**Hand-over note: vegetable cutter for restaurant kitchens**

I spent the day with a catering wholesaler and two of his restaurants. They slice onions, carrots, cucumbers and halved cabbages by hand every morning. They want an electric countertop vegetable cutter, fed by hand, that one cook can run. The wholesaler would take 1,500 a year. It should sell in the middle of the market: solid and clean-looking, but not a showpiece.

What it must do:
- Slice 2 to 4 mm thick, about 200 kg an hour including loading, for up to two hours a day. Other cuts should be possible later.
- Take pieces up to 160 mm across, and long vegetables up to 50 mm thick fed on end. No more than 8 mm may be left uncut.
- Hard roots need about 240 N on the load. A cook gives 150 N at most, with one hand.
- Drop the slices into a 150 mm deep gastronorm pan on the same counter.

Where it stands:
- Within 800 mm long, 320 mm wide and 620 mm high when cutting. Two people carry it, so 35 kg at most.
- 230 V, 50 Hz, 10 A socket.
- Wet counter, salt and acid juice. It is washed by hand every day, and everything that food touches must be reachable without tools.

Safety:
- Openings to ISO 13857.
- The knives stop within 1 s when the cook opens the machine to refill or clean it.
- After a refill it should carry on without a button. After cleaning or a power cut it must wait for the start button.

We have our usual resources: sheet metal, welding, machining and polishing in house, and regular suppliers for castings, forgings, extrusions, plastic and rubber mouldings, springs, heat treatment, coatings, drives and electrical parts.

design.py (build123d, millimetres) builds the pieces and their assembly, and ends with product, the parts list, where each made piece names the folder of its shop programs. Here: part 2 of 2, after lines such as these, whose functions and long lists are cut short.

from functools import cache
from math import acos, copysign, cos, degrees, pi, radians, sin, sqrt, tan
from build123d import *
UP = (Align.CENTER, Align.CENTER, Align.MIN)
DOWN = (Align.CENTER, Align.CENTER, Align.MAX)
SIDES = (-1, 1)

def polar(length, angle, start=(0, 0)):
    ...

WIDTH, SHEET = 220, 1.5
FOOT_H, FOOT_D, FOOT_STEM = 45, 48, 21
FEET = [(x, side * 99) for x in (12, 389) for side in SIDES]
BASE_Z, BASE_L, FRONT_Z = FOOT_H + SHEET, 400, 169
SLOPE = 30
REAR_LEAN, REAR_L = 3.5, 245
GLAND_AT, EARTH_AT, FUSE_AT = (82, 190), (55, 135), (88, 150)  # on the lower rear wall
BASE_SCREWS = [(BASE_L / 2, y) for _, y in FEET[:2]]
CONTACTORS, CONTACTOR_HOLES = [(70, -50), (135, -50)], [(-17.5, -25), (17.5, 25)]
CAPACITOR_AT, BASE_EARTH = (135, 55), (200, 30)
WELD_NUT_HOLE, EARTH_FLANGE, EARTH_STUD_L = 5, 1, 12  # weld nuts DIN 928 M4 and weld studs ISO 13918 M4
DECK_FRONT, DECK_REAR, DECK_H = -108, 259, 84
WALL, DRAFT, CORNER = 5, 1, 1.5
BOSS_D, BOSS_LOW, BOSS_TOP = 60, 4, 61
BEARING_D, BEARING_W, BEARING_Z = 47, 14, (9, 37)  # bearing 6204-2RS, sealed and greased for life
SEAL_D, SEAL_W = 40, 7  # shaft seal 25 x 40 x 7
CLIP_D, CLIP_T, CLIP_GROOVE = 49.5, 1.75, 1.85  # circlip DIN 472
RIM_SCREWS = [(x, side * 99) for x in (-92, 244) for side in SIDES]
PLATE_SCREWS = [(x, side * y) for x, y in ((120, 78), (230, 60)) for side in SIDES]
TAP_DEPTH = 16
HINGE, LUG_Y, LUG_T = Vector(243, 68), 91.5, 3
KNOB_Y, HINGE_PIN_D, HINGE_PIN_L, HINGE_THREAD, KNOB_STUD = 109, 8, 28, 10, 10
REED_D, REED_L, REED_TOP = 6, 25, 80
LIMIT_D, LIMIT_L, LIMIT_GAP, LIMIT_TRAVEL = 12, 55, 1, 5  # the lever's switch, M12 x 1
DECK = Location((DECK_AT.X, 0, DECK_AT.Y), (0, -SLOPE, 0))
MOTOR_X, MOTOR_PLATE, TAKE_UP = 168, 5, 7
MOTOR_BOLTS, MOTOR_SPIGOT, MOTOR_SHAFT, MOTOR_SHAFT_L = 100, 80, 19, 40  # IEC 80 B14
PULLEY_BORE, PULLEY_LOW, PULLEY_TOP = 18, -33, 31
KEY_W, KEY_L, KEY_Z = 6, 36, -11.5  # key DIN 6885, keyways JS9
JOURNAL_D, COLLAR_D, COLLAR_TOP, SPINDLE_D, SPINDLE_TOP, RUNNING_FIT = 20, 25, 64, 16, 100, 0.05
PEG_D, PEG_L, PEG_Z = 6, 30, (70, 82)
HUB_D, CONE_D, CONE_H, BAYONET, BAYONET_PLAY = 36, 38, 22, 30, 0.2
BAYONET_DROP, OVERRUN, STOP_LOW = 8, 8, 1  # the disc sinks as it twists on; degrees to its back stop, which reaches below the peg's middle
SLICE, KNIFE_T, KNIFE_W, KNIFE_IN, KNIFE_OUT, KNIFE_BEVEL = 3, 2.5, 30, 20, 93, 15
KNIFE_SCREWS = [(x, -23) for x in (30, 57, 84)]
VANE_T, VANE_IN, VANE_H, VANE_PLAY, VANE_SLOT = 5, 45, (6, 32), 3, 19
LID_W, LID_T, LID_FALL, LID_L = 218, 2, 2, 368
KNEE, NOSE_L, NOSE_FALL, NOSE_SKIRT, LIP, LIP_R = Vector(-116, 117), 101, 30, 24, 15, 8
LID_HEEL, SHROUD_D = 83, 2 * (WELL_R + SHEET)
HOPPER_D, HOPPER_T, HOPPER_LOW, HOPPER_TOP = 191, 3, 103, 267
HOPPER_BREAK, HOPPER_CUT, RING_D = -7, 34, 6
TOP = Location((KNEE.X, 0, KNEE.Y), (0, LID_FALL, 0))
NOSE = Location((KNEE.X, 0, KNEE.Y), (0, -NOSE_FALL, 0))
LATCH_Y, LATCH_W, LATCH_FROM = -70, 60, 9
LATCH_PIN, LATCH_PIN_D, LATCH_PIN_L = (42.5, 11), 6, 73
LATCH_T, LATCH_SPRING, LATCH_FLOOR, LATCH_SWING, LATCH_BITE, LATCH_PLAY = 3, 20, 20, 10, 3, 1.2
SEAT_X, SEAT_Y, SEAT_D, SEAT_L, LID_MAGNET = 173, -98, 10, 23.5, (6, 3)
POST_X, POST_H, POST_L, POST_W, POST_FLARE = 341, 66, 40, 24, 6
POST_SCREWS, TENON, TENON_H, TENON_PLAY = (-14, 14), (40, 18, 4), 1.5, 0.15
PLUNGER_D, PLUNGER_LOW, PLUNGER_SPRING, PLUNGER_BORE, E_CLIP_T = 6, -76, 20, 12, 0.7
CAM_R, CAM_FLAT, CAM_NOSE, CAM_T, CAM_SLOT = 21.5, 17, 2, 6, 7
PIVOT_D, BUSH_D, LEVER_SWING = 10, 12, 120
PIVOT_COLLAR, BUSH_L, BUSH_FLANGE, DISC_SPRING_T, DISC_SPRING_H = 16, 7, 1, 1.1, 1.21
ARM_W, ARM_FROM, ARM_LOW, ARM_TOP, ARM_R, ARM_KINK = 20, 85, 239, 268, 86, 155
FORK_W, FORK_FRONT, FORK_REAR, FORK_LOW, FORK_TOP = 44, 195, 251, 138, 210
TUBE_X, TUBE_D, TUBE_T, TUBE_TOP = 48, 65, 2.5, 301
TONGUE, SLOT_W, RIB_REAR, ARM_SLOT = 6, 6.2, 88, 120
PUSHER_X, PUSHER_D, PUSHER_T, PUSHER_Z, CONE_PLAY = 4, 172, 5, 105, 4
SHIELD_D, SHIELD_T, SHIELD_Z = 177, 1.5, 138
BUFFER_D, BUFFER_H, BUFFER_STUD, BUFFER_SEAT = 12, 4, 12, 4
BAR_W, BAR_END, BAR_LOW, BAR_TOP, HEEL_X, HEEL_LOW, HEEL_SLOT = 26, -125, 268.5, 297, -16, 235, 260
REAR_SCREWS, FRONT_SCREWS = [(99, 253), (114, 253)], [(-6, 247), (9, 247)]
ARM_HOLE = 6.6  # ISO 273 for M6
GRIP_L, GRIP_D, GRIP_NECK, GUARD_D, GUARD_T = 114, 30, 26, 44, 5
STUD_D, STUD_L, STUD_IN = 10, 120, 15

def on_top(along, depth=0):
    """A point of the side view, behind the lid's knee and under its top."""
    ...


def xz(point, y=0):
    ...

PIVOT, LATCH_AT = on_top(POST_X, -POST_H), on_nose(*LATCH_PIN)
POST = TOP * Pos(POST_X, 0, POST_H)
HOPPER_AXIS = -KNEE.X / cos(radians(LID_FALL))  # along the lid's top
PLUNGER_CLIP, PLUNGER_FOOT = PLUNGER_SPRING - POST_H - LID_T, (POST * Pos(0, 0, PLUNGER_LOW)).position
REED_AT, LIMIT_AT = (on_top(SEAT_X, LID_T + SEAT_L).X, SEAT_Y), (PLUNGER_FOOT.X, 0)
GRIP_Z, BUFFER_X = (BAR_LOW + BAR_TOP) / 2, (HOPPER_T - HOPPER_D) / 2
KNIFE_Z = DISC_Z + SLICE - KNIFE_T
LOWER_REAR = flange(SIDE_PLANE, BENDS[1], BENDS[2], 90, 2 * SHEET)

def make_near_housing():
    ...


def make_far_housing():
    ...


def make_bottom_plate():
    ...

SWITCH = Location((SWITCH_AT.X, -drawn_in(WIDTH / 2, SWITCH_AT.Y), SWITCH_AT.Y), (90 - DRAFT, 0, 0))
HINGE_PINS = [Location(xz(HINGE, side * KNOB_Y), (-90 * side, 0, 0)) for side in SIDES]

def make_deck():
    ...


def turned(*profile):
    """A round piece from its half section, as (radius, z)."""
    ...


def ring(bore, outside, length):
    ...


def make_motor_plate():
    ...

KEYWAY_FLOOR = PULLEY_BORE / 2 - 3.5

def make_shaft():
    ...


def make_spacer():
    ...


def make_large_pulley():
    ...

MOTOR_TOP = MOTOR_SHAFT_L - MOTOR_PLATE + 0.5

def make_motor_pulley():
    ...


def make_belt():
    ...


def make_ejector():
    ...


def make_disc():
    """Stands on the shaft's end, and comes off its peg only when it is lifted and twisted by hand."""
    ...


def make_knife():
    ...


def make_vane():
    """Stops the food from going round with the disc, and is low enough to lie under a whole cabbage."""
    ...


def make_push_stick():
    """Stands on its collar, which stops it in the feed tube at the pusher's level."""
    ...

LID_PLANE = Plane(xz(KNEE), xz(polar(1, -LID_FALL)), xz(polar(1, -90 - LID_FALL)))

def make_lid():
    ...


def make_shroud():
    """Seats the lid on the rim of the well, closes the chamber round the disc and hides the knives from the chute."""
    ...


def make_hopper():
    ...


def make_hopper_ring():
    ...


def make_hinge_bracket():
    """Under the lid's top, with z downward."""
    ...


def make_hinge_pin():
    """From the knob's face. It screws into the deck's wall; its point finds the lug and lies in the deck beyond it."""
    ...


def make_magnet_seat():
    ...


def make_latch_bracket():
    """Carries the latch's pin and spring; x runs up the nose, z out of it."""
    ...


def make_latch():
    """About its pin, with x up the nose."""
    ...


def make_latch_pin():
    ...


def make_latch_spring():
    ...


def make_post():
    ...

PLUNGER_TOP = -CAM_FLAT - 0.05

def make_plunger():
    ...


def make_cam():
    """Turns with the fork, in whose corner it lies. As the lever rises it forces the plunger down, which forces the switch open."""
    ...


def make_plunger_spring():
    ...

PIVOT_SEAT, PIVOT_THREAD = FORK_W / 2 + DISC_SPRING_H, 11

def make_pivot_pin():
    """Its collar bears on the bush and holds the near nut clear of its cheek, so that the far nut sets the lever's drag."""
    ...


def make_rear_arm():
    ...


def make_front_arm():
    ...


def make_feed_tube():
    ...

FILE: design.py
def make_pusher_plate():
    with BuildPart() as plate:
        with BuildSketch() as outline:
            Circle(PUSHER_D / 2)
            with Locations((TUBE_X - PUSHER_X, 0)):
                Circle(TUBE_D / 2 - TUBE_T, mode=Mode.SUBTRACT)
            with Locations((-PUSHER_X, 0)):  # room for the cone and the vane
                Circle(CONE_D / 2 + CONE_PLAY, mode=Mode.SUBTRACT)
                with Locations((-VANE_T / 2 - VANE_PLAY, VANE_IN - VANE_PLAY)):
                    Rectangle(VANE_SLOT, PUSHER_D, align=Align.MIN, mode=Mode.SUBTRACT)
            fillet([v for v in outline.vertices() if abs(v.Y) > 1], 2)
        extrude(amount=PUSHER_T)
    return plate.part


def make_finger_shield():
    """Lies near the pivot's level, so that it fills the hopper over the pusher's gaps for as long as the motor runs."""
    with BuildPart() as shield:
        with BuildSketch():
            Circle(SHIELD_D / 2)
            with Locations((TUBE_X, 0)):
                Circle(TUBE_D / 2 + 0.2, mode=Mode.SUBTRACT)
        extrude(amount=SHIELD_T)
    return shield.part


def lug(outline, screws):
    with BuildPart() as plate:
        with BuildSketch():
            Polygon(*outline, align=None)
            with Locations(*screws):
                Circle(3, mode=Mode.SUBTRACT)
        extrude(amount=TONGUE)
    return plate.part


def make_front_lug():
    """Its top edge bears on the floor of the arm's slit."""
    tube, foot = TUBE_X - TUBE_D / 2, SHIELD_Z + SHIELD_T
    return lug([(tube - 5, foot), (tube, foot), (tube, HEEL_SLOT), (HEEL_X, HEEL_SLOT), (HEEL_X, HEEL_LOW)], FRONT_SCREWS)


def make_rear_lug():
    """Its tongue's end bears on the floor of the arm's slit."""
    tube, foot = TUBE_X + TUBE_D / 2, SHIELD_Z + SHIELD_T
    return lug([(tube, foot), (RIB_REAR, foot), (RIB_REAR, ARM_LOW), (ARM_SLOT, ARM_LOW), (ARM_SLOT, ARM_TOP), (RIB_REAR - 1, ARM_TOP),
                (RIB_REAR - 2, TUBE_TOP - 4), (tube, TUBE_TOP - 4)], REAR_SCREWS)


def make_grip():
    """From its face on the arm, along +z. The guard's back is coned for draft"""
    with BuildPart() as grip:
        with BuildSketch(Plane.XZ) as section:
            Polygon((STUD_D / 2, 0), (GUARD_D / 2, 0), (GUARD_D / 2, GUARD_T - 1), (GRIP_NECK / 2, GUARD_T + 1.5), (GRIP_D / 2, GRIP_L - 1), (6, GRIP_L),
                    (5.5, STUD_L - STUD_IN), (STUD_D / 2, STUD_L - STUD_IN), align=None)
            fillet(section.vertices().group_by(Axis.X)[-1], 1.5)
            fillet([section.vertices().sort_by_distance(at)[0] for at in ((GRIP_NECK / 2, GUARD_T), (GRIP_D / 2, GRIP_L))], 2.5)
        revolve(axis=Axis.Z)
    return grip.part


def screw(d, length, head_d, head_h, kind="socket"):
    """Its head stands on z = 0; a countersunk one ends there."""
    top = 0 if kind == "sunk" else head_h
    with BuildPart() as part:
        Cylinder(d / 2, length, align=DOWN)
        if kind == "sunk":
            Cone(d / 2, head_d / 2, head_h, align=DOWN)
        elif kind == "hex":
            add(nut(0, head_d, head_h))
        else:
            Cylinder(head_d / 2, head_h, align=UP)
            fillet(part.edges().group_by(Axis.Z)[-1], 0.3 if kind == "socket" else 0.7 * head_h)
        if kind != "hex":
            with BuildSketch(Plane.XY.offset(top)):
                if kind == "cross":
                    with PolarLocations(0, 2, 0, 180):
                        Rectangle(d, d / 5)
                else:
                    RegularPolygon(d / 3, 6, major_radius=False)
            extrude(amount=-0.6 * head_h, mode=Mode.SUBTRACT)
    return part.part


def nut(d, flats, h, corners=6):
    with BuildPart() as part:
        with BuildSketch():
            RegularPolygon(flats / 2, corners, major_radius=False, rotation=180 / corners)
            if d:
                Circle(d / 2, mode=Mode.SUBTRACT)
        extrude(amount=h)
    return part.part


def rod(d, length):
    with BuildPart() as part:
        Cylinder(d / 2, length, align=UP)
        chamfer(part.edges().filter_by(GeomType.CIRCLE), d / 15)
    return part.part


def make_grip_stud():
    r = STUD_D / 2
    return turned((0, 0), (0, -STUD_L), (r - 0.6, -STUD_L), (r, 0.6 - STUD_L), (r, 0))


def make_dome_nut():
    with BuildPart() as part:
        add(nut(0, 16, 8))
        Cylinder(7.6, 12.4, align=UP)
        with Locations((0, 0, 12.4)):
            Sphere(7.6)
        Cylinder(PIVOT_D / 2, 12, align=UP, mode=Mode.SUBTRACT)
    return part.part


def clip(bore, outside, t, gap):
    with BuildPart() as part:
        add(ring(bore, outside, t))
        Box(outside, gap, 3 * t, align=(Align.MIN, Align.CENTER, Align.CENTER), mode=Mode.SUBTRACT)
    return part.part


def make_key():
    with BuildPart() as key:
        with BuildSketch(Plane.YZ):
            SlotOverall(KEY_L, KEY_W, rotation=90)
        extrude(amount=KEY_W)
    return key.part


def make_seal():
    r, out = COLLAR_D / 2, SEAL_D / 2
    return turned((r + 1.5, 0), (out, 0), (out, SEAL_W), (out - 2, SEAL_W), (out - 2, 2), (r + 2.2, 2), (r + 2.4, 6.5), (r + 1.5, 6.5), (r, 5), (r + 1.5, 2))


def make_foot():
    with BuildPart() as foot:
        add(turned((0, 3), (FOOT_D / 2 - 6, 0), (FOOT_D / 2 + 0.5, 0), (FOOT_D / 2 + 0.5, 5), (FOOT_STEM / 2, 25), (FOOT_STEM / 2, FOOT_H), (4, FOOT_H), (4, FOOT_H + 12), (0, FOOT_H + 12)))
        fillet(foot.edges().filter_by(GeomType.CIRCLE).group_by(SortBy.RADIUS)[-1], 2.4)
    return foot.part


def make_knob():
    with BuildPart() as knob:
        with BuildSketch(Plane.XY.offset(18)) as star:
            Circle(14.5)
            with PolarLocations(22, 6):
                Circle(10, mode=Mode.SUBTRACT)
            fillet(star.vertices(), 2.5)
        extrude(amount=11)
        fillet(knob.edges().group_by(Axis.Z)[-1], 1.5)
        Cylinder(9, 18, align=UP)
        Cylinder(3, KNOB_STUD + 2, align=UP, mode=Mode.SUBTRACT)
    return knob.part


BUTTONS, BUTTON_Z = (-13, 13), 14


def make_switch():
    with BuildPart() as switch:
        with BuildSketch():
            RectangleRounded(58, 38, 6)
        extrude(amount=4)
        with BuildSketch(Plane.XY.offset(4)):
            RectangleRounded(57, 37, 5.5)
        extrude(amount=BUTTON_Z - 4, taper=6)
        fillet(switch.edges().group_by(Axis.Z)[-1], 1)
        with BuildSketch(Plane.XY.offset(BUTTON_Z)):
            with Locations(*[(x, 0) for x in BUTTONS]):
                RectangleRounded(23.2, 29.2, 2)
        extrude(amount=-8, mode=Mode.SUBTRACT)
        Cylinder(11, 18, align=DOWN)
    return switch.part


def make_button():
    with BuildPart() as button:
        with BuildSketch():
            RectangleRounded(23, 29, 2)
        extrude(amount=-6)
        fillet(button.edges().group_by(Axis.Z)[-1], 0.8)
    return button.part


def make_contact_block():
    with BuildPart() as block:
        add(ring(22, 30, 18 - WALL))
        with Locations((0, 0, 18 - WALL)):
            Box(30, 40, 26, align=UP)
    return block.part


def make_contactor():
    with BuildPart() as contactor:
        Box(45, 58, 3, align=UP)
        Box(45, 40, 45, align=UP)
        Box(45, 22, 57, align=UP)
        with Locations(*CONTACTOR_HOLES):
            Hole(2.25)
    return contactor.part


def make_motor():
    with BuildPart() as motor:
        add(turned((15, 3), (MOTOR_SPIGOT / 2, 3), (MOTOR_SPIGOT / 2, 0), (60, 0), (60, -42), (69, -42), (69, -175), (78, -175), (78, -237), (70, -245), (0, -245), (0, -20), (12.6, -20), (12.6, -1), (15, -1)))
        with Locations((0, 0, -42)), PolarLocations(72, 24):
            Box(12, 3, 133, align=DOWN)  # fins
        with Locations((-60, 0, -102)):
            Box(60, 98, 98, align=(Align.MAX, Align.CENTER, Align.CENTER))  # terminal box
        with PolarLocations(MOTOR_BOLTS / 2, 4, 45):
            Cylinder(3, 24, mode=Mode.SUBTRACT)
    return motor.part


def make_motor_shaft():
    with BuildPart() as shaft:
        add(turned((0, -19.9), (12.5, -19.9), (12.5, 0), (MOTOR_SHAFT / 2, 0), (MOTOR_SHAFT / 2, MOTOR_SHAFT_L), (3, MOTOR_SHAFT_L), (3, MOTOR_SHAFT_L - 16), (0, MOTOR_SHAFT_L - 16)))
        with Locations((MOTOR_SHAFT / 2 + 2.5, 0, MOTOR_SHAFT_L / 2)):
            Box(5, KEY_W, 30, align=(Align.MAX, Align.CENTER, Align.CENTER))
    return shaft.part


def make_plug():
    with BuildPart() as plug:
        add(turned((0, 0), (5, 0), (7, 24), (12, 30), (19.7, 44), (18.4, 46), (18.4, 62), (0, 62)))
        with Locations(*[(0, side * 9.5, 62) for side in SIDES]):
            Cylinder(2.4, 19, align=UP)
    return plug.part


def make_disc_spring():
    """Pressed from its free 1.55 by the far nut: the bushes' dry flanges then drag with about 4 N m, which brakes a falling lever and keeps it shut as the lid opens."""
    return turned((10, 0), (10, DISC_SPRING_T), (5.1, DISC_SPRING_H), (5.1, DISC_SPRING_H - DISC_SPRING_T))


def make_lever_switch():
    """From the deck's top. It is screwed in until it opens as the pusher reaches the hopper's rim."""
    neck = LIMIT_D / 2
    return turned((0, -LIMIT_L), (9, -LIMIT_L), (9, -20), (neck, -20), (neck, 5), (4.05, 5), (4.05, -8), (0, -8))


def make_switch_tip():
    with BuildPart() as tip:
        Cylinder(4, 12, align=DOWN)
        fillet(tip.edges().group_by(Axis.Z)[-1], 3)
    return tip.part


def make_cable_clip():
    with BuildPart() as holder:
        Box(20, 20, 2, align=UP)
        with Locations(Location((-4, 0, 8), (0, 90, 0))):
            add(ring(10, 13, 8))
    return holder.part


def make_earth_stud():
    return turned((0, 0), (2.75, 0), (2.75, EARTH_FLANGE), (1.75, EARTH_FLANGE), (1.75, 2), (2, 2), (2, EARTH_STUD_L - 0.4), (1.6, EARTH_STUD_L), (0, EARTH_STUD_L))


def make_ring_terminal():
    with BuildPart() as terminal:
        with BuildSketch():
            Circle(4)
            Rectangle(12, 4, align=(Align.MIN, Align.CENTER))
            Circle(2.15, mode=Mode.SUBTRACT)
        extrude(amount=0.8)
        with Locations((14, 0, 2.2)):
            Cylinder(2.2, 10, rotation=(0, 90, 0))
    return terminal.part


if __name__ == "__main__":
    FLIP, ALONG_X, ALONG_Y = Rot(180, 0, 0), Rot(0, 90, 0), Rot(-90, 0, 0)
    MOTOR = DECK * Pos(MOTOR_X, 0, -MOTOR_PLATE)
    UNDER_LID = DECK * Location(LID_PLANE) * Pos(0, 0, LID_T)
    LATCH = DECK * NOSE * Pos(-LATCH_PIN[0], LATCH_Y, -LATCH_PIN[1])
    LATCH_AXLE = DECK * NOSE * Pos(-LATCH_PIN[0], LID_T - LID_W / 2, -LATCH_PIN[1]) * ALONG_Y
    LATCH_SEAT = DECK * NOSE * Pos(-LATCH_SPRING, LATCH_Y, -LATCH_FLOOR)

    PLUNGER, LIMIT = DECK * POST, DECK * Pos(*LIMIT_AT, DECK_H)
    AXLE = [DECK * Location(xz(PIVOT), (-90 * side, 0, 0)) for side in SIDES]
    GRIP = DECK * Location((BAR_END, 0, GRIP_Z), (0, -90, 0))
    KNIVES = [DECK * Location((0, 0, KNIFE_Z), (0, 0, turn)) for turn in (0, 180)]
    GLAND, EARTH, FUSE = (Location(LOWER_REAR) * Pos(x, WIDTH - y, 0) for x, y in (GLAND_AT, EARTH_AT, FUSE_AT))
    EARTHS = [EARTH * Pos(0, 0, SHEET), Pos(*BASE_EARTH, BASE_Z)]
    CLIPS = [DECK * Pos(x, SHEET - WIDTH / 2, -25) * ALONG_Y for x in (185, 70)]
    EARTH_TAGS = [EARTHS[stud] * Location((0, 0, EARTH_FLANGE + 0.5 + 4 * k), (0, 0, 90 * k)) for stud, k in ((0, 0), (0, 1), (1, 0))]  # the cord's earth has the first to itself
    PLUG = Location((430, 190, 19.7), (0, -90, 0))  # cord and plug
    CONTACTOR_SCREWS = [Pos(x + u, y + v, 0) for x, y in CONTACTORS for u, v in CONTACTOR_HOLES]

    foot, weld_nut, knife, hinge_pin, knob = make_foot(), nut(8, 14, 6.5, 4), make_knife(), make_hinge_pin(), make_knob()
    hex_screw, button_screw = screw(6, 16, 10, 4, "hex"), screw(6, 16, 10.5, 3.3, "button")
    arm_screw, knife_screw, pan_screw = screw(6, 20, 13.44, 3.72, "sunk"), screw(3, 8, 6.72, 1.86, "sunk"), screw(4, 8, 8, 3.1, "cross")
    washer, hub_washer, peg = ring(6.4, 12, 1.6), ring(6.6, 22, 2), rod(PEG_D, PEG_L)
    inner_ring, outer_ring = ring(JOURNAL_D, 28.6, BEARING_W), ring(29.2, BEARING_D, BEARING_W)
    bush = turned((PIVOT_D / 2, BUSH_FLANGE - BUSH_L), (BUSH_D / 2, BUSH_FLANGE - BUSH_L), (BUSH_D / 2, 0), (9, 0), (9, BUSH_FLANGE), (PIVOT_D / 2, BUSH_FLANGE))
    buffer = turned((0, -BUFFER_H), (BUFFER_D / 2, -BUFFER_H), (BUFFER_D / 2, 0), (3, 0), (3, BUFFER_STUD), (0, BUFFER_STUD))
    small_weld_nut, earth_stud = nut(4, 7, 3.5, 4), make_earth_stud()

    dome_nut, ring_terminal, contactor, button = make_dome_nut(), make_ring_terminal(), make_contactor(), make_button()

    assembly = Compound(children=[
        Pos(0, 0, 0) * make_near_housing(),  # Near housing
        Pos(0, 0, 0) * make_far_housing(),  # Far housing
        *[Pos(x, y, BASE_Z + SHEET) * weld_nut for x, y in FEET],  # Weld nut
        Pos(0, 0, FOOT_H) * make_bottom_plate(),  # Bottom plate
        *[Pos(x, y, 0) * foot for x, y in FEET],  # Foot
        DECK * make_deck(),  # Deck
        MOTOR * make_motor_plate(),  # Motor plate
        *[DECK * Pos(x, y, -MOTOR_PLATE) * FLIP * washer for x, y in PLATE_SCREWS],  # Washer
        *[DECK * Pos(x, y, -MOTOR_PLATE - 1.6) * FLIP * screw(6, 16, 10, 6) for x, y in PLATE_SCREWS],  # Plate screw
        MOTOR * make_motor(),  # Motor
        MOTOR * make_motor_shaft(),  # Motor shaft
        *[MOTOR * Pos(0, 0, MOTOR_PLATE) * place * button_screw for place in PolarLocations(MOTOR_BOLTS / 2, 4, 45)],  # Button screw
        DECK * Pos(MOTOR_X, 0, 0) * make_motor_pulley(),  # Motor pulley
        DECK * Pos(MOTOR_X, 0, MOTOR_TOP) * hub_washer,  # Hub washer-1
        DECK * Pos(MOTOR_X, 0, MOTOR_TOP + 2) * hex_screw,  # Hex screw
        DECK * make_belt(),  # Belt
        *[DECK * Pos(0, 0, z) * outer_ring for z in BEARING_Z],  # Bearing outer ring
        *[DECK * Pos(0, 0, z) * inner_ring for z in BEARING_Z],  # Bearing inner ring
        DECK * Pos(0, 0, BEARING_Z[0] + BEARING_W) * make_spacer(),  # Spacer
        DECK * Pos(0, 0, BEARING_Z[0] - CLIP_T) * clip(41, CLIP_D, CLIP_T, 7.3),  # Circlip
        DECK * Pos(0, 0, BOSS_TOP - SEAL_W) * make_seal(),  # Shaft seal
        DECK * make_shaft(),  # Shaft
        *[DECK * Pos(-PEG_L / 2, 0, z) * ALONG_X * peg for z in PEG_Z],  # Peg
        DECK * Pos(KEYWAY_FLOOR, 0, KEY_Z) * make_key(),  # Key
        DECK * make_large_pulley(),  # Large pulley
        DECK * Pos(0, 0, PULLEY_LOW) * FLIP * hub_washer,  # Hub washer-2
        DECK * Pos(0, 0, PULLEY_LOW - 2) * FLIP * hex_screw,  # Hex screw
        DECK * make_ejector(),  # Ejector
        DECK * make_disc(),  # Disc
        *[place * knife for place in KNIVES],  # Knife
        *[place * Pos(x, y, KNIFE_T) * knife_screw for place in KNIVES for x, y in KNIFE_SCREWS],  # Knife screw
        DECK * make_lid(),  # Lid
        DECK * make_hopper(),  # Hopper
        DECK * make_shroud(),  # Shroud
        DECK * Location((VANE_T / 2, 0, HOPPER_LOW), (90, -90, 0)) * make_vane(),  # Vane
        DECK * TOP * Pos(HOPPER_AXIS - RING_D / 2 * tan(radians(LID_FALL)), 0, RING_D / 2) * make_hopper_ring(),  # Hopper ring
        UNDER_LID * Pos(POST_X, 0, 0) * make_hinge_bracket(),  # Hinge bracket
        UNDER_LID * Pos(SEAT_X, -SEAT_Y, 0) * make_magnet_seat(),  # Magnet seat
        UNDER_LID * Pos(SEAT_X, -SEAT_Y, SEAT_L - LID_MAGNET[1]) * rod(*LID_MAGNET),  # Lid magnet
        *[DECK * place * hinge_pin for place in HINGE_PINS],  # Hinge pin
        *[DECK * place * knob for place in HINGE_PINS],  # Knob
        DECK * NOSE * make_latch_bracket(),  # Latch bracket
        LATCH * make_latch(),  # Latch
        LATCH_AXLE * make_latch_pin(),  # Latch pin
        LATCH_AXLE * Pos(0, 0, -LID_T) * FLIP * knife_screw,  # Latch screw
        LATCH_SEAT * make_latch_spring(),  # Latch spring
        DECK * POST * make_post(),  # Post
        *[UNDER_LID * Pos(POST_X + x, 0, LUG_T) * button_screw for x in POST_SCREWS],  # Button screw
        PLUNGER * make_plunger(),  # Plunger
        PLUNGER * Pos(0, 0, PLUNGER_CLIP) * clip(5, 11, E_CLIP_T, 4.1),  # E-clip
        PLUNGER * Pos(0, 0, -POST_H - LID_T) * make_plunger_spring(),  # Plunger spring
        AXLE[0] * Pos(0, 0, -CAM_T / 2) * make_cam(),  # Cam
        *[place * Pos(0, 0, POST_W / 2) * bush for place in AXLE],  # Bush
        AXLE[1] * Pos(0, 0, FORK_W / 2) * make_disc_spring(),  # Disc spring
        AXLE[0] * make_pivot_pin(),  # Pivot pin
        *[place * Pos(0, 0, PIVOT_SEAT) * dome_nut for place in AXLE],  # Dome nut
        DECK * make_rear_arm(),  # Rear arm
        DECK * make_front_arm(),  # Front arm
        DECK * Pos(TUBE_X, 0, PUSHER_Z + PUSHER_T) * make_feed_tube(),  # Feed tube
        DECK * Pos(PUSHER_X, 0, PUSHER_Z) * make_pusher_plate(),  # Pusher plate
        DECK * Pos(0, 0, SHIELD_Z) * make_finger_shield(),  # Finger shield
        DECK * Location((0, TONGUE / 2, 0), (90, 0, 0)) * make_front_lug(),  # Front lug
        DECK * Location((0, TONGUE / 2, 0), (90, 0, 0)) * make_rear_lug(),  # Rear lug
        *[DECK * Location((x, -w / 2, z), (90, 0, 0)) * arm_screw for w, row in ((BAR_W, FRONT_SCREWS), (ARM_W, REAR_SCREWS)) for x, z in row],  # Arm screw
        DECK * Pos(BUFFER_X, 0, HOPPER_TOP + BUFFER_H) * buffer,  # Buffer
        GRIP * make_grip(),  # Grip
        GRIP * Pos(0, 0, STUD_L - STUD_IN) * make_grip_stud(),  # Grip stud
        DECK * SWITCH * make_switch(),  # Switch
        DECK * SWITCH * Pos(BUTTONS[0], 0, BUTTON_Z + 1) * button,  # Stop button
        DECK * SWITCH * Pos(BUTTONS[1], 0, BUTTON_Z + 1) * button,  # Start button
        DECK * SWITCH * Pos(0, 0, -WALL) * FLIP * make_contact_block(),  # Contact block
        DECK * Pos(*REED_AT, REED_TOP - REED_L) * rod(REED_D, REED_L),  # Reed switch
        LIMIT * make_lever_switch(),  # Lever switch
        DECK * Pos(*LIMIT_AT, PLUNGER_FOOT.Z - LIMIT_GAP) * make_switch_tip(),  # Switch tip
        LIMIT * nut(LIMIT_D, 17, 4),  # Switch nut
        *[DECK * Pos(x, y, -SHEET) * FLIP * button_screw for x, y in RIM_SCREWS],  # Button screw
        *[Pos(x, y, BASE_Z) * contactor for x, y in CONTACTORS],  # Contactor
        *[place * Pos(0, 0, FOOT_H) * FLIP * small_weld_nut for place in CONTACTOR_SCREWS],  # Small weld nut
        *[place * Pos(0, 0, BASE_Z + 3) * pan_screw for place in CONTACTOR_SCREWS],  # Pan screw
        *[Pos(x, y, BASE_Z + SHEET) * small_weld_nut for x, y in BASE_SCREWS],  # Small weld nut
        *[Pos(x, y, FOOT_H) * FLIP * pan_screw for x, y in BASE_SCREWS],  # Pan screw
        Pos(*CAPACITOR_AT, BASE_Z) * turned((0, -10), (4, -10), (4, 0), (20, 0), (20, 94), (0, 94)),  # Capacitor
        Pos(*CAPACITOR_AT, FOOT_H) * FLIP * nut(8, 13, 6.8),  # Capacitor nut
        GLAND * FLIP * turned((3.6, -8), (8, -8), (8, 0), (10.5, 0), (10.5, 15), (6, 23), (3.6, 23)),  # Cable gland
        GLAND * Pos(0, 0, SHEET) * nut(16, 22, 5),  # Gland nut
        FUSE * turned((0, -14), (7.5, -14), (7.5, 0), (6, 0), (6, 10), (5, 10), (5, 32), (0, 32)),  # Fuse holder
        FUSE * Pos(0, 0, SHEET) * nut(12, 14, 3),  # Fuse holder nut
        *[place * make_cable_clip() for place in CLIPS],  # Cable clip
        *[place * earth_stud for place in EARTHS],  # Earth stud
        *[place * Pos(0, 0, EARTH_FLANGE) * ring(4.3, 8, 0.5) for place in EARTHS],  # Earth lock washer
        *[place * ring_terminal for place in EARTH_TAGS[::2]],  # Ring terminal
        EARTH_TAGS[1] * ring_terminal,  # Twin ring terminal
        *[place * Pos(0, 0, 0.8) * nut(4, 7, 3.2) for place in EARTH_TAGS],  # Earth nut
        PLUG * make_plug(),  # Plug
        Pos(270, 175, 0) * make_push_stick(),  # Push stick
    ])

    def at(place, x=0, y=0, z=0):
        return (place * Pos(x, y, z)).position

    def copies(name, *numbers):
        return [f"{name}-{k}" for k in numbers]

    def one(*names):
        return [f"{name}-1" for name in names]

    def put(what, way=None, travel=40, **more):
        return {"put": what, **({"from": way, "travel": travel} if way else {}), **more}

    def made(name, material="stainless steel 304", finish="stainless steel", **more):
        return {name: {"folder": name.lower().replace(" ", "_"), "material": material, "finish": finish, **more}}

    def bought(name, material="stainless steel 304", finish="stainless steel", **more):
        return {"bought": name, "material": material, "finish": finish, **more}

    def seated(end, screws, *seats):
        """An arm's and its lug's screw holes are held close to the seats that bear beside them."""
        cheek = (screws[0][0], screws[0][1] + 8)
        return {f"{end} {name}": {"datums": [point(*cheek, 0), *[point(*seat, TONGUE / 2) for seat in seats]], "features": [{"at": point(*screw, 0), "d": d, "position": 0.1} for screw in screws]}
                for name, d, point in (("arm", ARM_HOLE, lambda x, z, t: [x, t - TONGUE / 2, z]), ("lug", 6, lambda x, z, t: [x, z, TONGUE - t]))}

    def thread(male, d, pitch, start, end, x=0, y=0):
        return {"male": male, "d": d, "pitch": pitch, "from": [x, y, start], "to": [x, y, end]}

    def wire(colour, *points, d=2.4):
        ways = [points[min(k + 1, len(points) - 1)] - points[max(k - 1, 0)] for k in range(len(points))]
        return {"d": d, "finish": f"{colour} plastic", "through": [["frame", point, way.normalized()] for point, way in zip(points, ways)]}

    def over(start, end, rise=18):
        return start, (start + end) / 2 + Vector(0, 0, rise), end

    def terminal(contactor, pole, side):
        """Poles 0 and 1 switch live and neutral, 2 is the holding contact, 3 the coil."""
        return Vector(*CONTACTORS[contactor], BASE_Z + 45) + Vector(10 * pole - 15, 16 * side, 0)

    def down_to(end, lane, way, last=Vector(15, -5, 35)):
        """From the deck, clear of the belt and through a clip, to the contactors."""
        shift = at(DECK, 0, *tuple(polar(2.4, 72 * lane))[:2]) - at(DECK)
        return *[point + shift for point in way], end + last, end

    N, U, Y, Z = Vector(0, 0, 1).rotate(Axis.Y, -SLOPE), Vector(1, 0, 0).rotate(Axis.Y, -SLOPE), Vector(0, 1, 0), Vector(0, 0, 1)
    LID_N, NOSE_N, NOSE_U, INWARD = N.rotate(Axis.Y, LID_FALL), N.rotate(Axis.Y, -NOSE_FALL), U.rotate(Axis.Y, -NOSE_FALL), LOWER_REAR.z_dir
    PRESS = at(DECK * SWITCH) - at(DECK * SWITCH, z=1)
    heel = Vector(on_top(LID_L).X, LID_HEEL) - HINGE  # the lid's rear edge, which meets the deck's back
    back = (Vector(DECK_REAR, 0) - HINGE).dot(polar(1, REAR_LEAN))
    LID_SWING = round(heel.get_angle(polar(1, REAR_LEAN)) + degrees(acos(back / heel.length)), 1)
    CONTACTS = [at(DECK * SWITCH, x, y, -44) for x in (-8, 8) for y in (-12, 12)]  # stop in, out; start in, out
    LID_REED = [at(DECK * Pos(*REED_AT), 1.5 * side, 0, REED_TOP - REED_L) for side in SIDES]
    LIMIT_LEADS = [at(LIMIT, 1.5 * side, -9, 8 - LIMIT_L) for side in SIDES]
    MOTOR_BOX = [at(MOTOR, -120, y, -95) for y in (-12, 0, 12, 24, 36, -24, -36)]  # live, neutral; capacitor; earth; thermal contact
    CORD_END, EARTH_ENDS = at(GLAND, z=25), [at(tag, 19, 0, 2.2) for tag in EARTH_TAGS]
    ALONG_WALL = [Vector(360, 84, 66), Vector(230, 84, 62), Vector(185, 20, 80)]
    REAR_WAY = [at(DECK, 214, -76, 28), at(DECK, 214, -85, -8), *[at(CLIPS[0], x, 0, 8) for x in (14, 0, -14)], Vector(160, -85, 160)]
    FRONT_WAY = [at(DECK, 64, -92, 36), at(DECK, 82, -84, 8), at(DECK, 92, -86, -12), *[at(CLIPS[1], x, 0, 8) for x in (14, 0, -14)], Vector(125, -85, 170)]
    MOTOR_NAME = "single-phase capacitor motor IEC 80 B14, 230 V 750 W, 1400 rpm, with a spring-applied fan brake 3 N m and a thermal contact"
    SWITCH_NAME = "twin push button 22 mm, 1 NO + 1 NC, 230 V 6 A, IP65"
    LIMIT_NAME = "plunger safety switch M12 x 1, 1 NC with positive opening at 1.5 mm, 5 mm travel, 250 V 3 A, IP67"
    FOUR, SIX = (1, 2, 3, 4), range(1, 7)
    CAST, BRIGHT = ("aluminium A356", "polished aluminium"), ("stainless steel 304", "polished stainless steel")

    product = {
        "name": "Countertop vegetable cutter",
        "yearly": 1500,
        "pieces": {
            **made("Near housing"), **made("Far housing"), **made("Bottom plate"),
            **made("Deck", *CAST, threads=[{**thread(False, HINGE_THREAD, 1.5, 0, 0), "from": xz(HINGE, side * KNOB_Y), "to": xz(HINGE, side * (KNOB_Y - HINGE_THREAD))} for side in SIDES]),
            **made("Motor plate"),
            **made("Motor pulley", "free-cutting steel 11SMnPb30", "zinc steel"), **made("Large pulley", "aluminium A356", "aluminium"),
            **made("Shaft", threads=[thread(False, 6, 1, PULLEY_LOW + 1, PULLEY_LOW + 1 + TAP_DEPTH)]),
            **made("Spacer"), **made("Ejector", "PP", "white plastic"), **made("Disc", *CAST), **made("Knife", "stainless steel 420"),
            **made("Lid", *BRIGHT), **made("Hopper", *BRIGHT), **made("Hopper ring", *BRIGHT), **made("Shroud", *BRIGHT), **made("Vane", *BRIGHT), **made("Hinge bracket"), **made("Magnet seat"),
            **made("Hinge pin", threads=[thread(True, HINGE_THREAD, 1.5, -HINGE_THREAD, 0), thread(True, 6, 1, 2, KNOB_STUD)]),
            **made("Latch bracket"), **made("Latch", *BRIGHT), **made("Latch pin"), **made("Latch spring"),
            **made("Post", *CAST), **made("Plunger", "stainless steel 420"), **made("Plunger spring"), **made("Cam", "stainless steel 420"), **made("Pivot pin"), **made("Rear arm", *CAST), **made("Front arm", *CAST),
            **made("Feed tube", *BRIGHT), **made("Pusher plate", *BRIGHT), **made("Finger shield", *BRIGHT), **made("Front lug", *BRIGHT), **made("Rear lug", *BRIGHT),
            **made("Grip", "bakelite", "black plastic"), **made("Push stick", "PP", "black plastic"),
            "Weld nut": bought("square weld nut DIN 928 M8", threads=[thread(False, 8, 1.25, 0, 6.5)]),

            "Small weld nut": bought("square weld nut DIN 928 M4", threads=[thread(False, 4, 0.7, 0, 3.5)]),
            "Foot": bought("suction foot 48 x 45, M8 x 12 stud", "rubber", "black plastic", grams=50, threads=[thread(True, 8, 1.25, FOOT_H, FOOT_H + 12)]),
            "Washer": bought("ISO7089 M6"), "Hub washer": bought("washer DIN 440 M6, 6.6 x 22 x 2"), "Hex screw": bought("ISO4017 M6x16 with thread lock"), "Button screw": bought("ISO7380 M6x16 with thread lock"),
            "Arm screw": bought("ISO10642 M6x20 with thread lock"), "Knife screw": bought("ISO10642 M3x8 with thread lock"), "Pan screw": bought("ISO7045 M4x8 with thread lock"),
            "Plate screw": bought("ISO4762 M6x16 with thread lock"), "Latch screw": bought("ISO10642 M3x8 with thread lock"),
            "Dome nut": bought("DIN1587 M10 with thread lock"), "Grip stud": bought("ROD M10x120 with thread lock"),

            "Motor": bought(MOTOR_NAME, "aluminium", "grey paint", grams=9800, threads=[thread(False, 6, 1, 0, -12, *tuple(polar(MOTOR_BOLTS / 2, a))[:2]) for a in (45, 135, 225, 315)]),
            "Motor shaft": bought(MOTOR_NAME, "steel C45", "steel", grams=200, threads=[thread(False, 6, 1, MOTOR_SHAFT_L, MOTOR_SHAFT_L - 16)]),
            "Belt": bought("ribbed belt 10 PJ 711", "rubber", "black rubber", grams=60, flexible=True),
            "Bearing outer ring": {"bought": "BEARING 6204"}, "Bearing inner ring": {"bought": "BEARING 6204"},
            "Circlip": bought("bore circlip DIN 472 47 x 1.75, groove 49.5 x 1.85", "spring steel", "blackened steel", flexible=True),
            "Shaft seal": bought("rotary shaft seal 25 x 40 x 7, type A, nbr", "rubber", "black rubber"),
            "Peg": bought("ISO2338 6x30"), "Key": bought("round-ended key 6 x 6 x 36, form A", "steel C45", "steel"),
            "Lid magnet": {"bought": "MAGNET 6x3"}, "E-clip": bought("DIN6799 5", flexible=True),
            "Knob": bought("star knob 29, six lobes, M6 threaded bush with thread lock", "PA6", "black plastic", threads=[thread(False, 6, 1, 0, KNOB_STUD + 2)]),
            "Bush": bought("flanged plain bush 10 x 12 x 7, flange 18, plastic", "PA6", "dark grey plastic"),
            "Disc spring": bought("stainless disc spring 20 x 10.2 x 1.1, free 1.55, 1410 N, sizes of DIN 2093 A", "stainless spring steel 301"),
            "Buffer": bought("nylon buffer 12 x 4 on a stainless stud M6 x 12, with thread lock", "PA6", "black plastic", threads=[thread(True, 6, 1, 0, BUFFER_STUD)]),
            "Switch": bought(SWITCH_NAME, "PA6", "grey plastic", threads=[thread(True, 22, 1.5, -1, -18)]),
            "Contact block": bought(SWITCH_NAME, "PA6", "grey plastic", threads=[thread(False, 22, 1.5, 0, 18 - WALL)]),
            "Stop button": bought(SWITCH_NAME, "PC", "#c8465a plastic"), "Start button": bought(SWITCH_NAME, "PC", "#2e8b6a plastic"),
            "Reed switch": bought("reed switch 6 x 25, 1 NO, 250 V 1 A", "PA6", "black plastic"),
            "Lever switch": bought(LIMIT_NAME, grams=40, threads=[thread(True, LIMIT_D, 1, -20, 5)]), "Switch tip": bought(LIMIT_NAME),
            "Switch nut": bought("thin panel nut M12x1, hexagon 17, 4 thick, with thread sealant", threads=[thread(False, LIMIT_D, 1, 0, 4)]),
            "Contactor": bought("mini contactor 9 A, 3 NO, coil 230 V with varistor", "PA6", "light grey plastic", grams=180),
            "Capacitor": bought("motor run capacitor 25 uF 450 V, 40 x 94, M8 stud", "PP", "white plastic", grams=140, threads=[thread(True, 8, 1.25, -10, 0)]),
            "Capacitor nut": bought("ISO4032 M8"), "Earth nut": bought("ISO4032 M4"),
            "Earth stud": bought("weld stud M4 x 12, ISO 13918 PT, stainless A2-50", threads=[thread(True, 4, 0.7, 2, EARTH_STUD_L)]),
            "Earth lock washer": bought("serrated lock washer DIN 6798 A, M4"),
            "Ring terminal": bought("crimp ring terminal M4, 0.5-1.5 mm2", "copper", "tin"),
            "Twin ring terminal": bought("crimp ring terminal M4, 1.5-2.5 mm2", "copper", "tin"),  # takes two wires of 1 mm2
            "Cable gland": bought("strain-relief cable gland M16 for a 7 mm cord", "PA6", "black plastic", threads=[thread(True, 16, 1.5, 0, -8)]),
            "Gland nut": bought("cable gland locknut M16 x 1.5", "PA6", "black plastic", threads=[thread(False, 16, 1.5, 0, 5)]),
            "Fuse holder": bought("panel fuse holder 5 x 20, 250 V, with a slow-blow fuse 8 A", "PA6", "black plastic", threads=[thread(True, 12, 1, 0, 10)]),
            "Fuse holder nut": bought("panel nut M12 x 1", "PA6", "black plastic", threads=[thread(False, 12, 1, 0, 3)]),
            "Cable clip": bought("self-adhesive cable clip 20 x 20, for a 10 mm bundle", "PA6", "white plastic"),
            "Plug": bought("earthed mains plug 10 A, moulded on a cord 3 x 1 mm2", "PVC", "black plastic"),
        },
        "bodies": {
            "frame": one("Near housing", "Far housing", "Deck"),
            "rotor": one("Motor shaft", "Motor pulley", "Hub washer", "Hex screw"),
            "spindle": one("Shaft", "Spacer", "Key", "Large pulley", "Ejector", "Disc") + ["Hub washer-2", "Hex screw-2"] + copies("Bearing inner ring", 1, 2) + copies("Peg", 1, 2)
            + copies("Knife", 1, 2) + copies("Knife screw", *SIX),
            "lid": one("Lid", "Hopper", "Hopper ring", "Shroud", "Vane", "Hinge bracket", "Magnet seat", "Lid magnet", "Latch bracket", "Latch pin", "Latch spring", "Post", "Plunger spring")
            + one("Latch screw") + copies("Button screw", 5, 6) + copies("Bush", 1, 2),
            "latch": one("Latch"),
            "plunger": one("Plunger", "E-clip"),
            "switch tip": one("Switch tip"),
            "lever": one("Rear arm", "Front arm", "Feed tube", "Pusher plate", "Finger shield", "Front lug", "Rear lug", "Pivot pin", "Cam", "Disc spring", "Buffer", "Grip", "Grip stud")
            + copies("Dome nut", 1, 2) + copies("Arm screw", *FOUR),
            "start button": one("Start button"),
            "stop button": one("Stop button"),
        },
        "joins": [
            *[[*one(a, b), "weld"] for a, b in (  # TIG seams, ground flush where they show; hopper, ring and shroud are also welded shut
                ("Near housing", "Far housing"), ("Hopper", "Lid"), ("Hopper ring", "Lid"), ("Shroud", "Lid"), ("Vane", "Hopper"), ("Hinge bracket", "Lid"), ("Magnet seat", "Lid"), ("Latch bracket", "Lid"),
                ("Feed tube", "Pusher plate"), ("Finger shield", "Feed tube"), ("Front lug", "Feed tube"), ("Rear lug", "Feed tube"))],
            *[[part, sheet, "weld"] for sheet, parts in (  # projection welds at the nuts, capacitor-discharge welds at the studs
                ("Near housing-1", copies("Weld nut", 1, 3) + ["Small weld nut-5"]), ("Far housing-1", copies("Weld nut", 2, 4) + ["Small weld nut-6", "Earth stud-1"]),
                ("Bottom plate-1", copies("Small weld nut", *FOUR) + ["Earth stud-2"]),
            ) for part in parts],
            *[[part, seat, "press"] for seat, parts in (
                ("Deck-1", one("Shaft seal") + copies("Bearing outer ring", 1, 2)), ("Shaft-1", copies("Bearing inner ring", 1, 2) + copies("Peg", 1, 2)), ("Post-1", copies("Bush", 1, 2)),
            ) for part in parts],
            *[[part, "Near housing-1", "glue"] for part in copies("Cable clip", 1, 2)],
            ["Reed switch-1", "Deck-1", "glue"], ["Lid magnet-1", "Magnet seat-1", "glue"], ["Grip-1", "Grip stud-1", "overmould"],
        ],
        # For washing, knobs, lid, disc and ejector also come off; these moves have no joints here
        "joints": [
            {"name": "motor", "type": "hinge", "on": "frame", "moves": "rotor", "at": at(MOTOR), "axis": N},  # wired to turn anticlockwise, seen from above
            {"name": "cutter", "type": "hinge", "on": "frame", "moves": "spindle", "at": at(DECK, z=BEARING_Z[1]), "axis": N},
            {"name": "lid", "type": "hinge", "on": "frame", "moves": "lid", "at": at(DECK, *xz(HINGE)), "axis": Y, "range": [0, LID_SWING], "after": {"latch": LATCH_SWING}, "holds_by": "hand"},  # rests open past its balance point
            {"name": "latch", "type": "hinge", "on": "lid", "moves": "latch", "at": at(LATCH), "axis": Y, "range": [0, LATCH_SWING]},
            {"name": "lever", "type": "hinge", "on": "lid", "moves": "lever", "at": at(AXLE[0]), "axis": Y, "range": [0, LEVER_SWING], "holds_by": "hand"},  # likewise; the disc spring's drag also holds it from about 70 degrees on
            {"name": "plunger", "type": "slide", "on": "lid", "moves": "plunger", "at": at(PLUNGER), "axis": -LID_N, "range": [0, CAM_R + PLUNGER_TOP]},
            {"name": "switch tip", "type": "slide", "on": "frame", "moves": "switch tip", "at": at(LIMIT), "axis": -N, "range": [0, LIMIT_TRAVEL]},
            *[{"name": name, "type": "slide", "on": "frame", "moves": f"{name} button", "at": at(DECK * SWITCH, x, 0, BUTTON_Z),
               "axis": PRESS, "range": [0, 3]} for name, x in zip(("stop", "start"), BUTTONS)],
        ],
        "stops": [{"joint": joint, "at": end, "between": one(a, b)} for joint, end, a, b in (
            ("lid", 0, "Shroud", "Deck"), ("lid", LID_SWING, "Lid", "Deck"), ("latch", 0, "Latch", "Lid"), ("latch", LATCH_SWING, "Latch", "Latch bracket"),
            ("lever", 0, "Buffer", "Hopper"), ("lever", LEVER_SWING, "Rear arm", "Post"), ("plunger", 0, "E-clip", "Post"))],
        "couples": [{"follows": "cutter", "drive": "motor", "between": one("Large pulley", "Motor pulley"), "belt": "Belt-1"}],
        "followers": [{"joint": "plunger", "between": one("Plunger", "Cam"), "toward": -1},  # a stuck plunger or a broken spring leaves the motor off
                      {"joint": "switch tip", "between": one("Switch tip", "Plunger"), "toward": -1}],
        "springs": [{"copy": "Latch spring-1", "from": ["lid", at(LATCH_SEAT)], "to": ["latch", at(LATCH_SEAT, z=LATCH_FLOOR - LATCH_T)]},
                    {"copy": "Plunger spring-1", "from": ["lid", at(PLUNGER, z=-POST_H - LID_T)], "to": ["plunger", at(PLUNGER, z=PLUNGER_CLIP)]}],
        # The first contactor holds itself in through the stop button, the lid's reed switch and the motor's thermal contact; the second feeds the motor,
        # and so lifts its brake, while the lever's switch is closed
        "cables": [
            wire("black", at(PLUG), Vector(480, 170, 10), Vector(500, 110, 20), at(GLAND, z=-45), at(GLAND, z=-23), at(GLAND, z=8), CORD_END, d=7.2),
            wire("brown", CORD_END, at(FUSE, -10, -12, 40), at(FUSE, z=32)),
            wire("brown", at(FUSE, 0, -5, 22), *[p - 3 * Z for p in ALONG_WALL], Vector(100, 0, 110), terminal(0, 0, 1)),
            wire("blue", CORD_END, *ALONG_WALL, Vector(105, -5, 112), terminal(0, 1, 1)),
            wire("green", CORD_END, at(EARTH, 24, -22, 16), EARTH_ENDS[0]),
            wire("green", EARTH_ENDS[1], at(EARTH, 22, 30, 16), *[p + 3 * Z for p in ALONG_WALL[:2]], Vector(165, 50, 150), MOTOR_BOX[4]),
            wire("green", EARTH_ENDS[1], at(EARTH, 25, 30, 16), Vector(350, -30, 54), Vector(260, 20, 54), EARTH_ENDS[2]),
            wire("brown", CONTACTS[0], *down_to(terminal(0, 0, 1), 0, REAR_WAY)),
            wire("red", CONTACTS[1], (CONTACTS[1] + CONTACTS[2]) / 2 + 10 * PRESS, CONTACTS[2]),
            wire("red", CONTACTS[2], *down_to(terminal(0, 2, 1), 1, REAR_WAY)),
            wire("red", CONTACTS[3], *down_to(terminal(0, 2, -1), 2, REAR_WAY)),
            wire("red", LID_REED[0], *down_to(terminal(0, 2, -1), 0, FRONT_WAY)),
            wire("red", LID_REED[1], *down_to(MOTOR_BOX[6], 2, FRONT_WAY, Vector(-25, -15, -5))),
            wire("red", *over(terminal(0, 3, 1), MOTOR_BOX[5])),
            wire("blue", *over(terminal(0, 3, -1), terminal(0, 1, 1), 30)),
            wire("brown", *over(terminal(0, 0, -1), terminal(1, 0, 1), 30)),
            wire("blue", *over(terminal(0, 1, -1), terminal(1, 1, 1), 34)),
            wire("red", LIMIT_LEADS[0], at(DECK, 213, -35, 37), *down_to(terminal(1, 0, 1), 3, REAR_WAY)),
            wire("red", LIMIT_LEADS[1], at(DECK, 216, -35, 37), *down_to(terminal(1, 3, 1), 4, REAR_WAY)),
            wire("blue", *over(terminal(1, 3, -1), terminal(1, 1, 1), 30)),
            wire("brown", *over(terminal(1, 0, -1), MOTOR_BOX[0])),
            wire("blue", *over(terminal(1, 1, -1), MOTOR_BOX[1])),
            *[wire("black", *over(Vector(*CAPACITOR_AT, BASE_Z + 94) + 8 * side * Y, end, 10)) for side, end in zip(SIDES, MOTOR_BOX[2:4])],
        ],
        "tolerances": {**seated("Front", FRONT_SCREWS, (0, HEEL_SLOT), (TUBE_X - TUBE_D / 2, HEEL_SLOT - 5)), **seated("Rear", REAR_SCREWS, (ARM_SLOT, ARM_TOP - 5))},
        "beside": one("Push stick"),
        "order": [
            put(one("Far housing")), put(one("Earth stud"), INWARD), put(copies("Weld nut", 2, 4) + ["Small weld nut-6"], Z, 15),
            {"group": "near half", "steps": [put(one("Near housing")), put(copies("Weld nut", 1, 3) + ["Small weld nut-5"], Z, 15)]}, put(["@near half"], -Y, 240),
            put(copies("Cable clip", 1, 2), Y), put(one("Fuse holder"), -INWARD), put(one("Fuse holder nut"), INWARD),
            put(one("Cable gland"), -INWARD), put(one("Gland nut"), INWARD), put(one("Earth lock washer"), INWARD),
            *[put([part], INWARD) for part in ("Ring terminal-1", "Earth nut-1", "Twin ring terminal-1", "Earth nut-2")],
            {"group": "drive", "steps": [
                put(one("Deck")), put(["Bearing outer ring-2", "Bearing inner ring-2"], -N, 60),
                {"group": "shaft", "steps": [put(one("Shaft")), put(one("Shaft seal"), N, 60), put(copies("Peg", 1, 2), U)]}, put(["@shaft"], N, 110),  # a sleeve backs the inner ring
                put(one("Spacer"), -N, 60), put(one("Bearing outer ring", "Bearing inner ring"), -N, 60), put(one("Circlip"), -N, 60),  # pressed by both rings, with the shaft's top on the anvil
                put(one("Key"), U, 8), put(one("Large pulley"), -N, 60), put(["Hub washer-2"], -N), put(["Hex screw-2"], -N),
                put(one("Reed switch"), -N, 70), put(one("Lever switch", "Switch tip"), -N, 100), put(one("Switch nut"), N),
                put(one("Switch", "Stop button", "Start button"), -PRESS), put(one("Contact block"), PRESS, 20),
                {"group": "motor", "steps": [put(one("Motor", "Motor shaft")), put(one("Motor plate"), N, 50), put(copies("Button screw", *FOUR), N), put(one("Motor pulley"), N, 50),
                                             put(one("Hub washer"), N), put(one("Hex screw"), N)]},
                put(["@motor"], -N, 60), put(copies("Washer", *FOUR), -N, 5), put(copies("Plate screw", *FOUR), -N, 18),
                put(one("Belt"), in_place="wound")]},  # an endless belt, slipped over the pulleys with the motor slid forward
            put(["@drive"], N, 270),
            *[put([f"Button screw-{k}"], path=[-60 * N, (150 - at(DECK, x).X) * Vector(1, 0, 0) - 90 * Z * (x > 0), -y / 3 * Y, -200 * Z]) for k, (x, y) in enumerate(RIM_SCREWS, 7)],
            {"group": "electrics", "steps": [put(one("Bottom plate")), put(copies("Small weld nut", *FOUR), -Z), put(["Earth stud-2"], Z),
                                             put(copies("Contactor", 1, 2), Z), put(copies("Pan screw", *FOUR), Z, 60), put(one("Capacitor"), Z), put(one("Capacitor nut"), -Z),
                                             *[put([part], Z) for part in ("Earth lock washer-2", "Ring terminal-2", "Earth nut-3")]]},
            put(["@electrics"], -Z, 110), put(copies("Pan screw", 5, 6), -Z), put(copies("Foot", *FOUR), -Z),
            put(one("Plug"), Z),  # comes moulded on its cord, which is fed through the gland and wired before the bottom plate goes on
            put(one("Ejector"), N, 60),
            {"group": "disc", "steps": [put(one("Disc")), put(copies("Knife", 1, 2), N), put(copies("Knife screw", *SIX), N)]},
            put(["@disc"], path=[BAYONET_DROP * N, 40 * N], lead=360 * BAYONET_DROP / BAYONET, at=at(DECK)),
            {"group": "lid", "steps": [
                put(one("Lid")), put(one("Hinge bracket"), -LID_N), put(one("Magnet seat"), -LID_N), put(one("Latch bracket"), -NOSE_N), put(one("Hopper"), N), put(one("Hopper ring"), N, 170),
                put(one("Vane"), path=[-5 * Y, -60 * N]), put(one("Shroud"), -N), put(one("Lid magnet"), -LID_N),
                {"group": "latch", "steps": [put(one("Latch")), put(one("Latch spring"), -NOSE_N)]},
                put(["@latch"], -NOSE_U, 110), put(one("Latch pin"), path=[80 * Y, -30 * NOSE_N]), put(one("Latch screw"), -Y),
                {"group": "post", "steps": [
                    put(one("Post")), put(one("Bush"), -Y), put(["Bush-2"], Y),
                    {"group": "plunger", "steps": [put(one("Plunger")), put(one("E-clip"), -U.rotate(Axis.Y, LID_FALL), 12)]},
                    put(["@plunger"], -LID_N, 90), put(one("Plunger spring"), -LID_N, 50)]},
                put(["@post"], LID_N), put(copies("Button screw", 5, 6), -LID_N)]},
            put(["@lid"], path=[-(LATCH_BITE + 0.2) * U, 80 * N]),
            {"group": "near knob", "steps": [put(one("Hinge pin")), put(one("Knob"), -Y)]}, put(["@near knob"], -Y),
            {"group": "far knob", "steps": [put(["Hinge pin-2"]), put(["Knob-2"], Y)]}, put(["@far knob"], Y), put(one("Cam"), N),
            {"group": "lever", "steps": [
                put(one("Pusher plate")), put(one("Feed tube"), N), put(one("Finger shield"), N, 170), put(one("Front lug"), -U), put(one("Rear lug"), U),
                put(one("Rear arm"), U, 50), put(one("Front arm"), N, 70), put(copies("Arm screw", *FOUR), -Y, 25), put(one("Buffer"), -N),
                {"group": "grip", "steps": [put(one("Grip stud")), put(one("Grip"), -U, 120)]}, put(["@grip"], -U)]},
            put(["@lever"], N, 180), put(one("Pivot pin"), -Y, 70), put(one("Dome nut"), -Y), put(one("Disc spring"), Y), put(["Dome nut-2"], Y), put(one("Push stick"), Z),
        ],
        "show": [{"move": {"lever": 80}, "seconds": 1.2}, {"move": {"lever": 25}, "seconds": 0.8}, {"move": {"start": 3}, "seconds": 0.2},
                 {"move": {"start": 0, "lever": 0, "motor": 3200}, "seconds": 2, "steady": True}, {"move": {"stop": 3}, "seconds": 0.2},
                 {"move": {"stop": 0, "latch": LATCH_SWING}, "seconds": 0.4}, {"move": {"lid": LID_SWING}, "seconds": 1.4}],
        "spec": {"volts": 230, "watts": 750, "rpm": 1400, "grams": 29900, "loads": [{"joint": "lever", "newtons": 150}, {"joint": "cutter", "newton_metres": 23}]},
    }
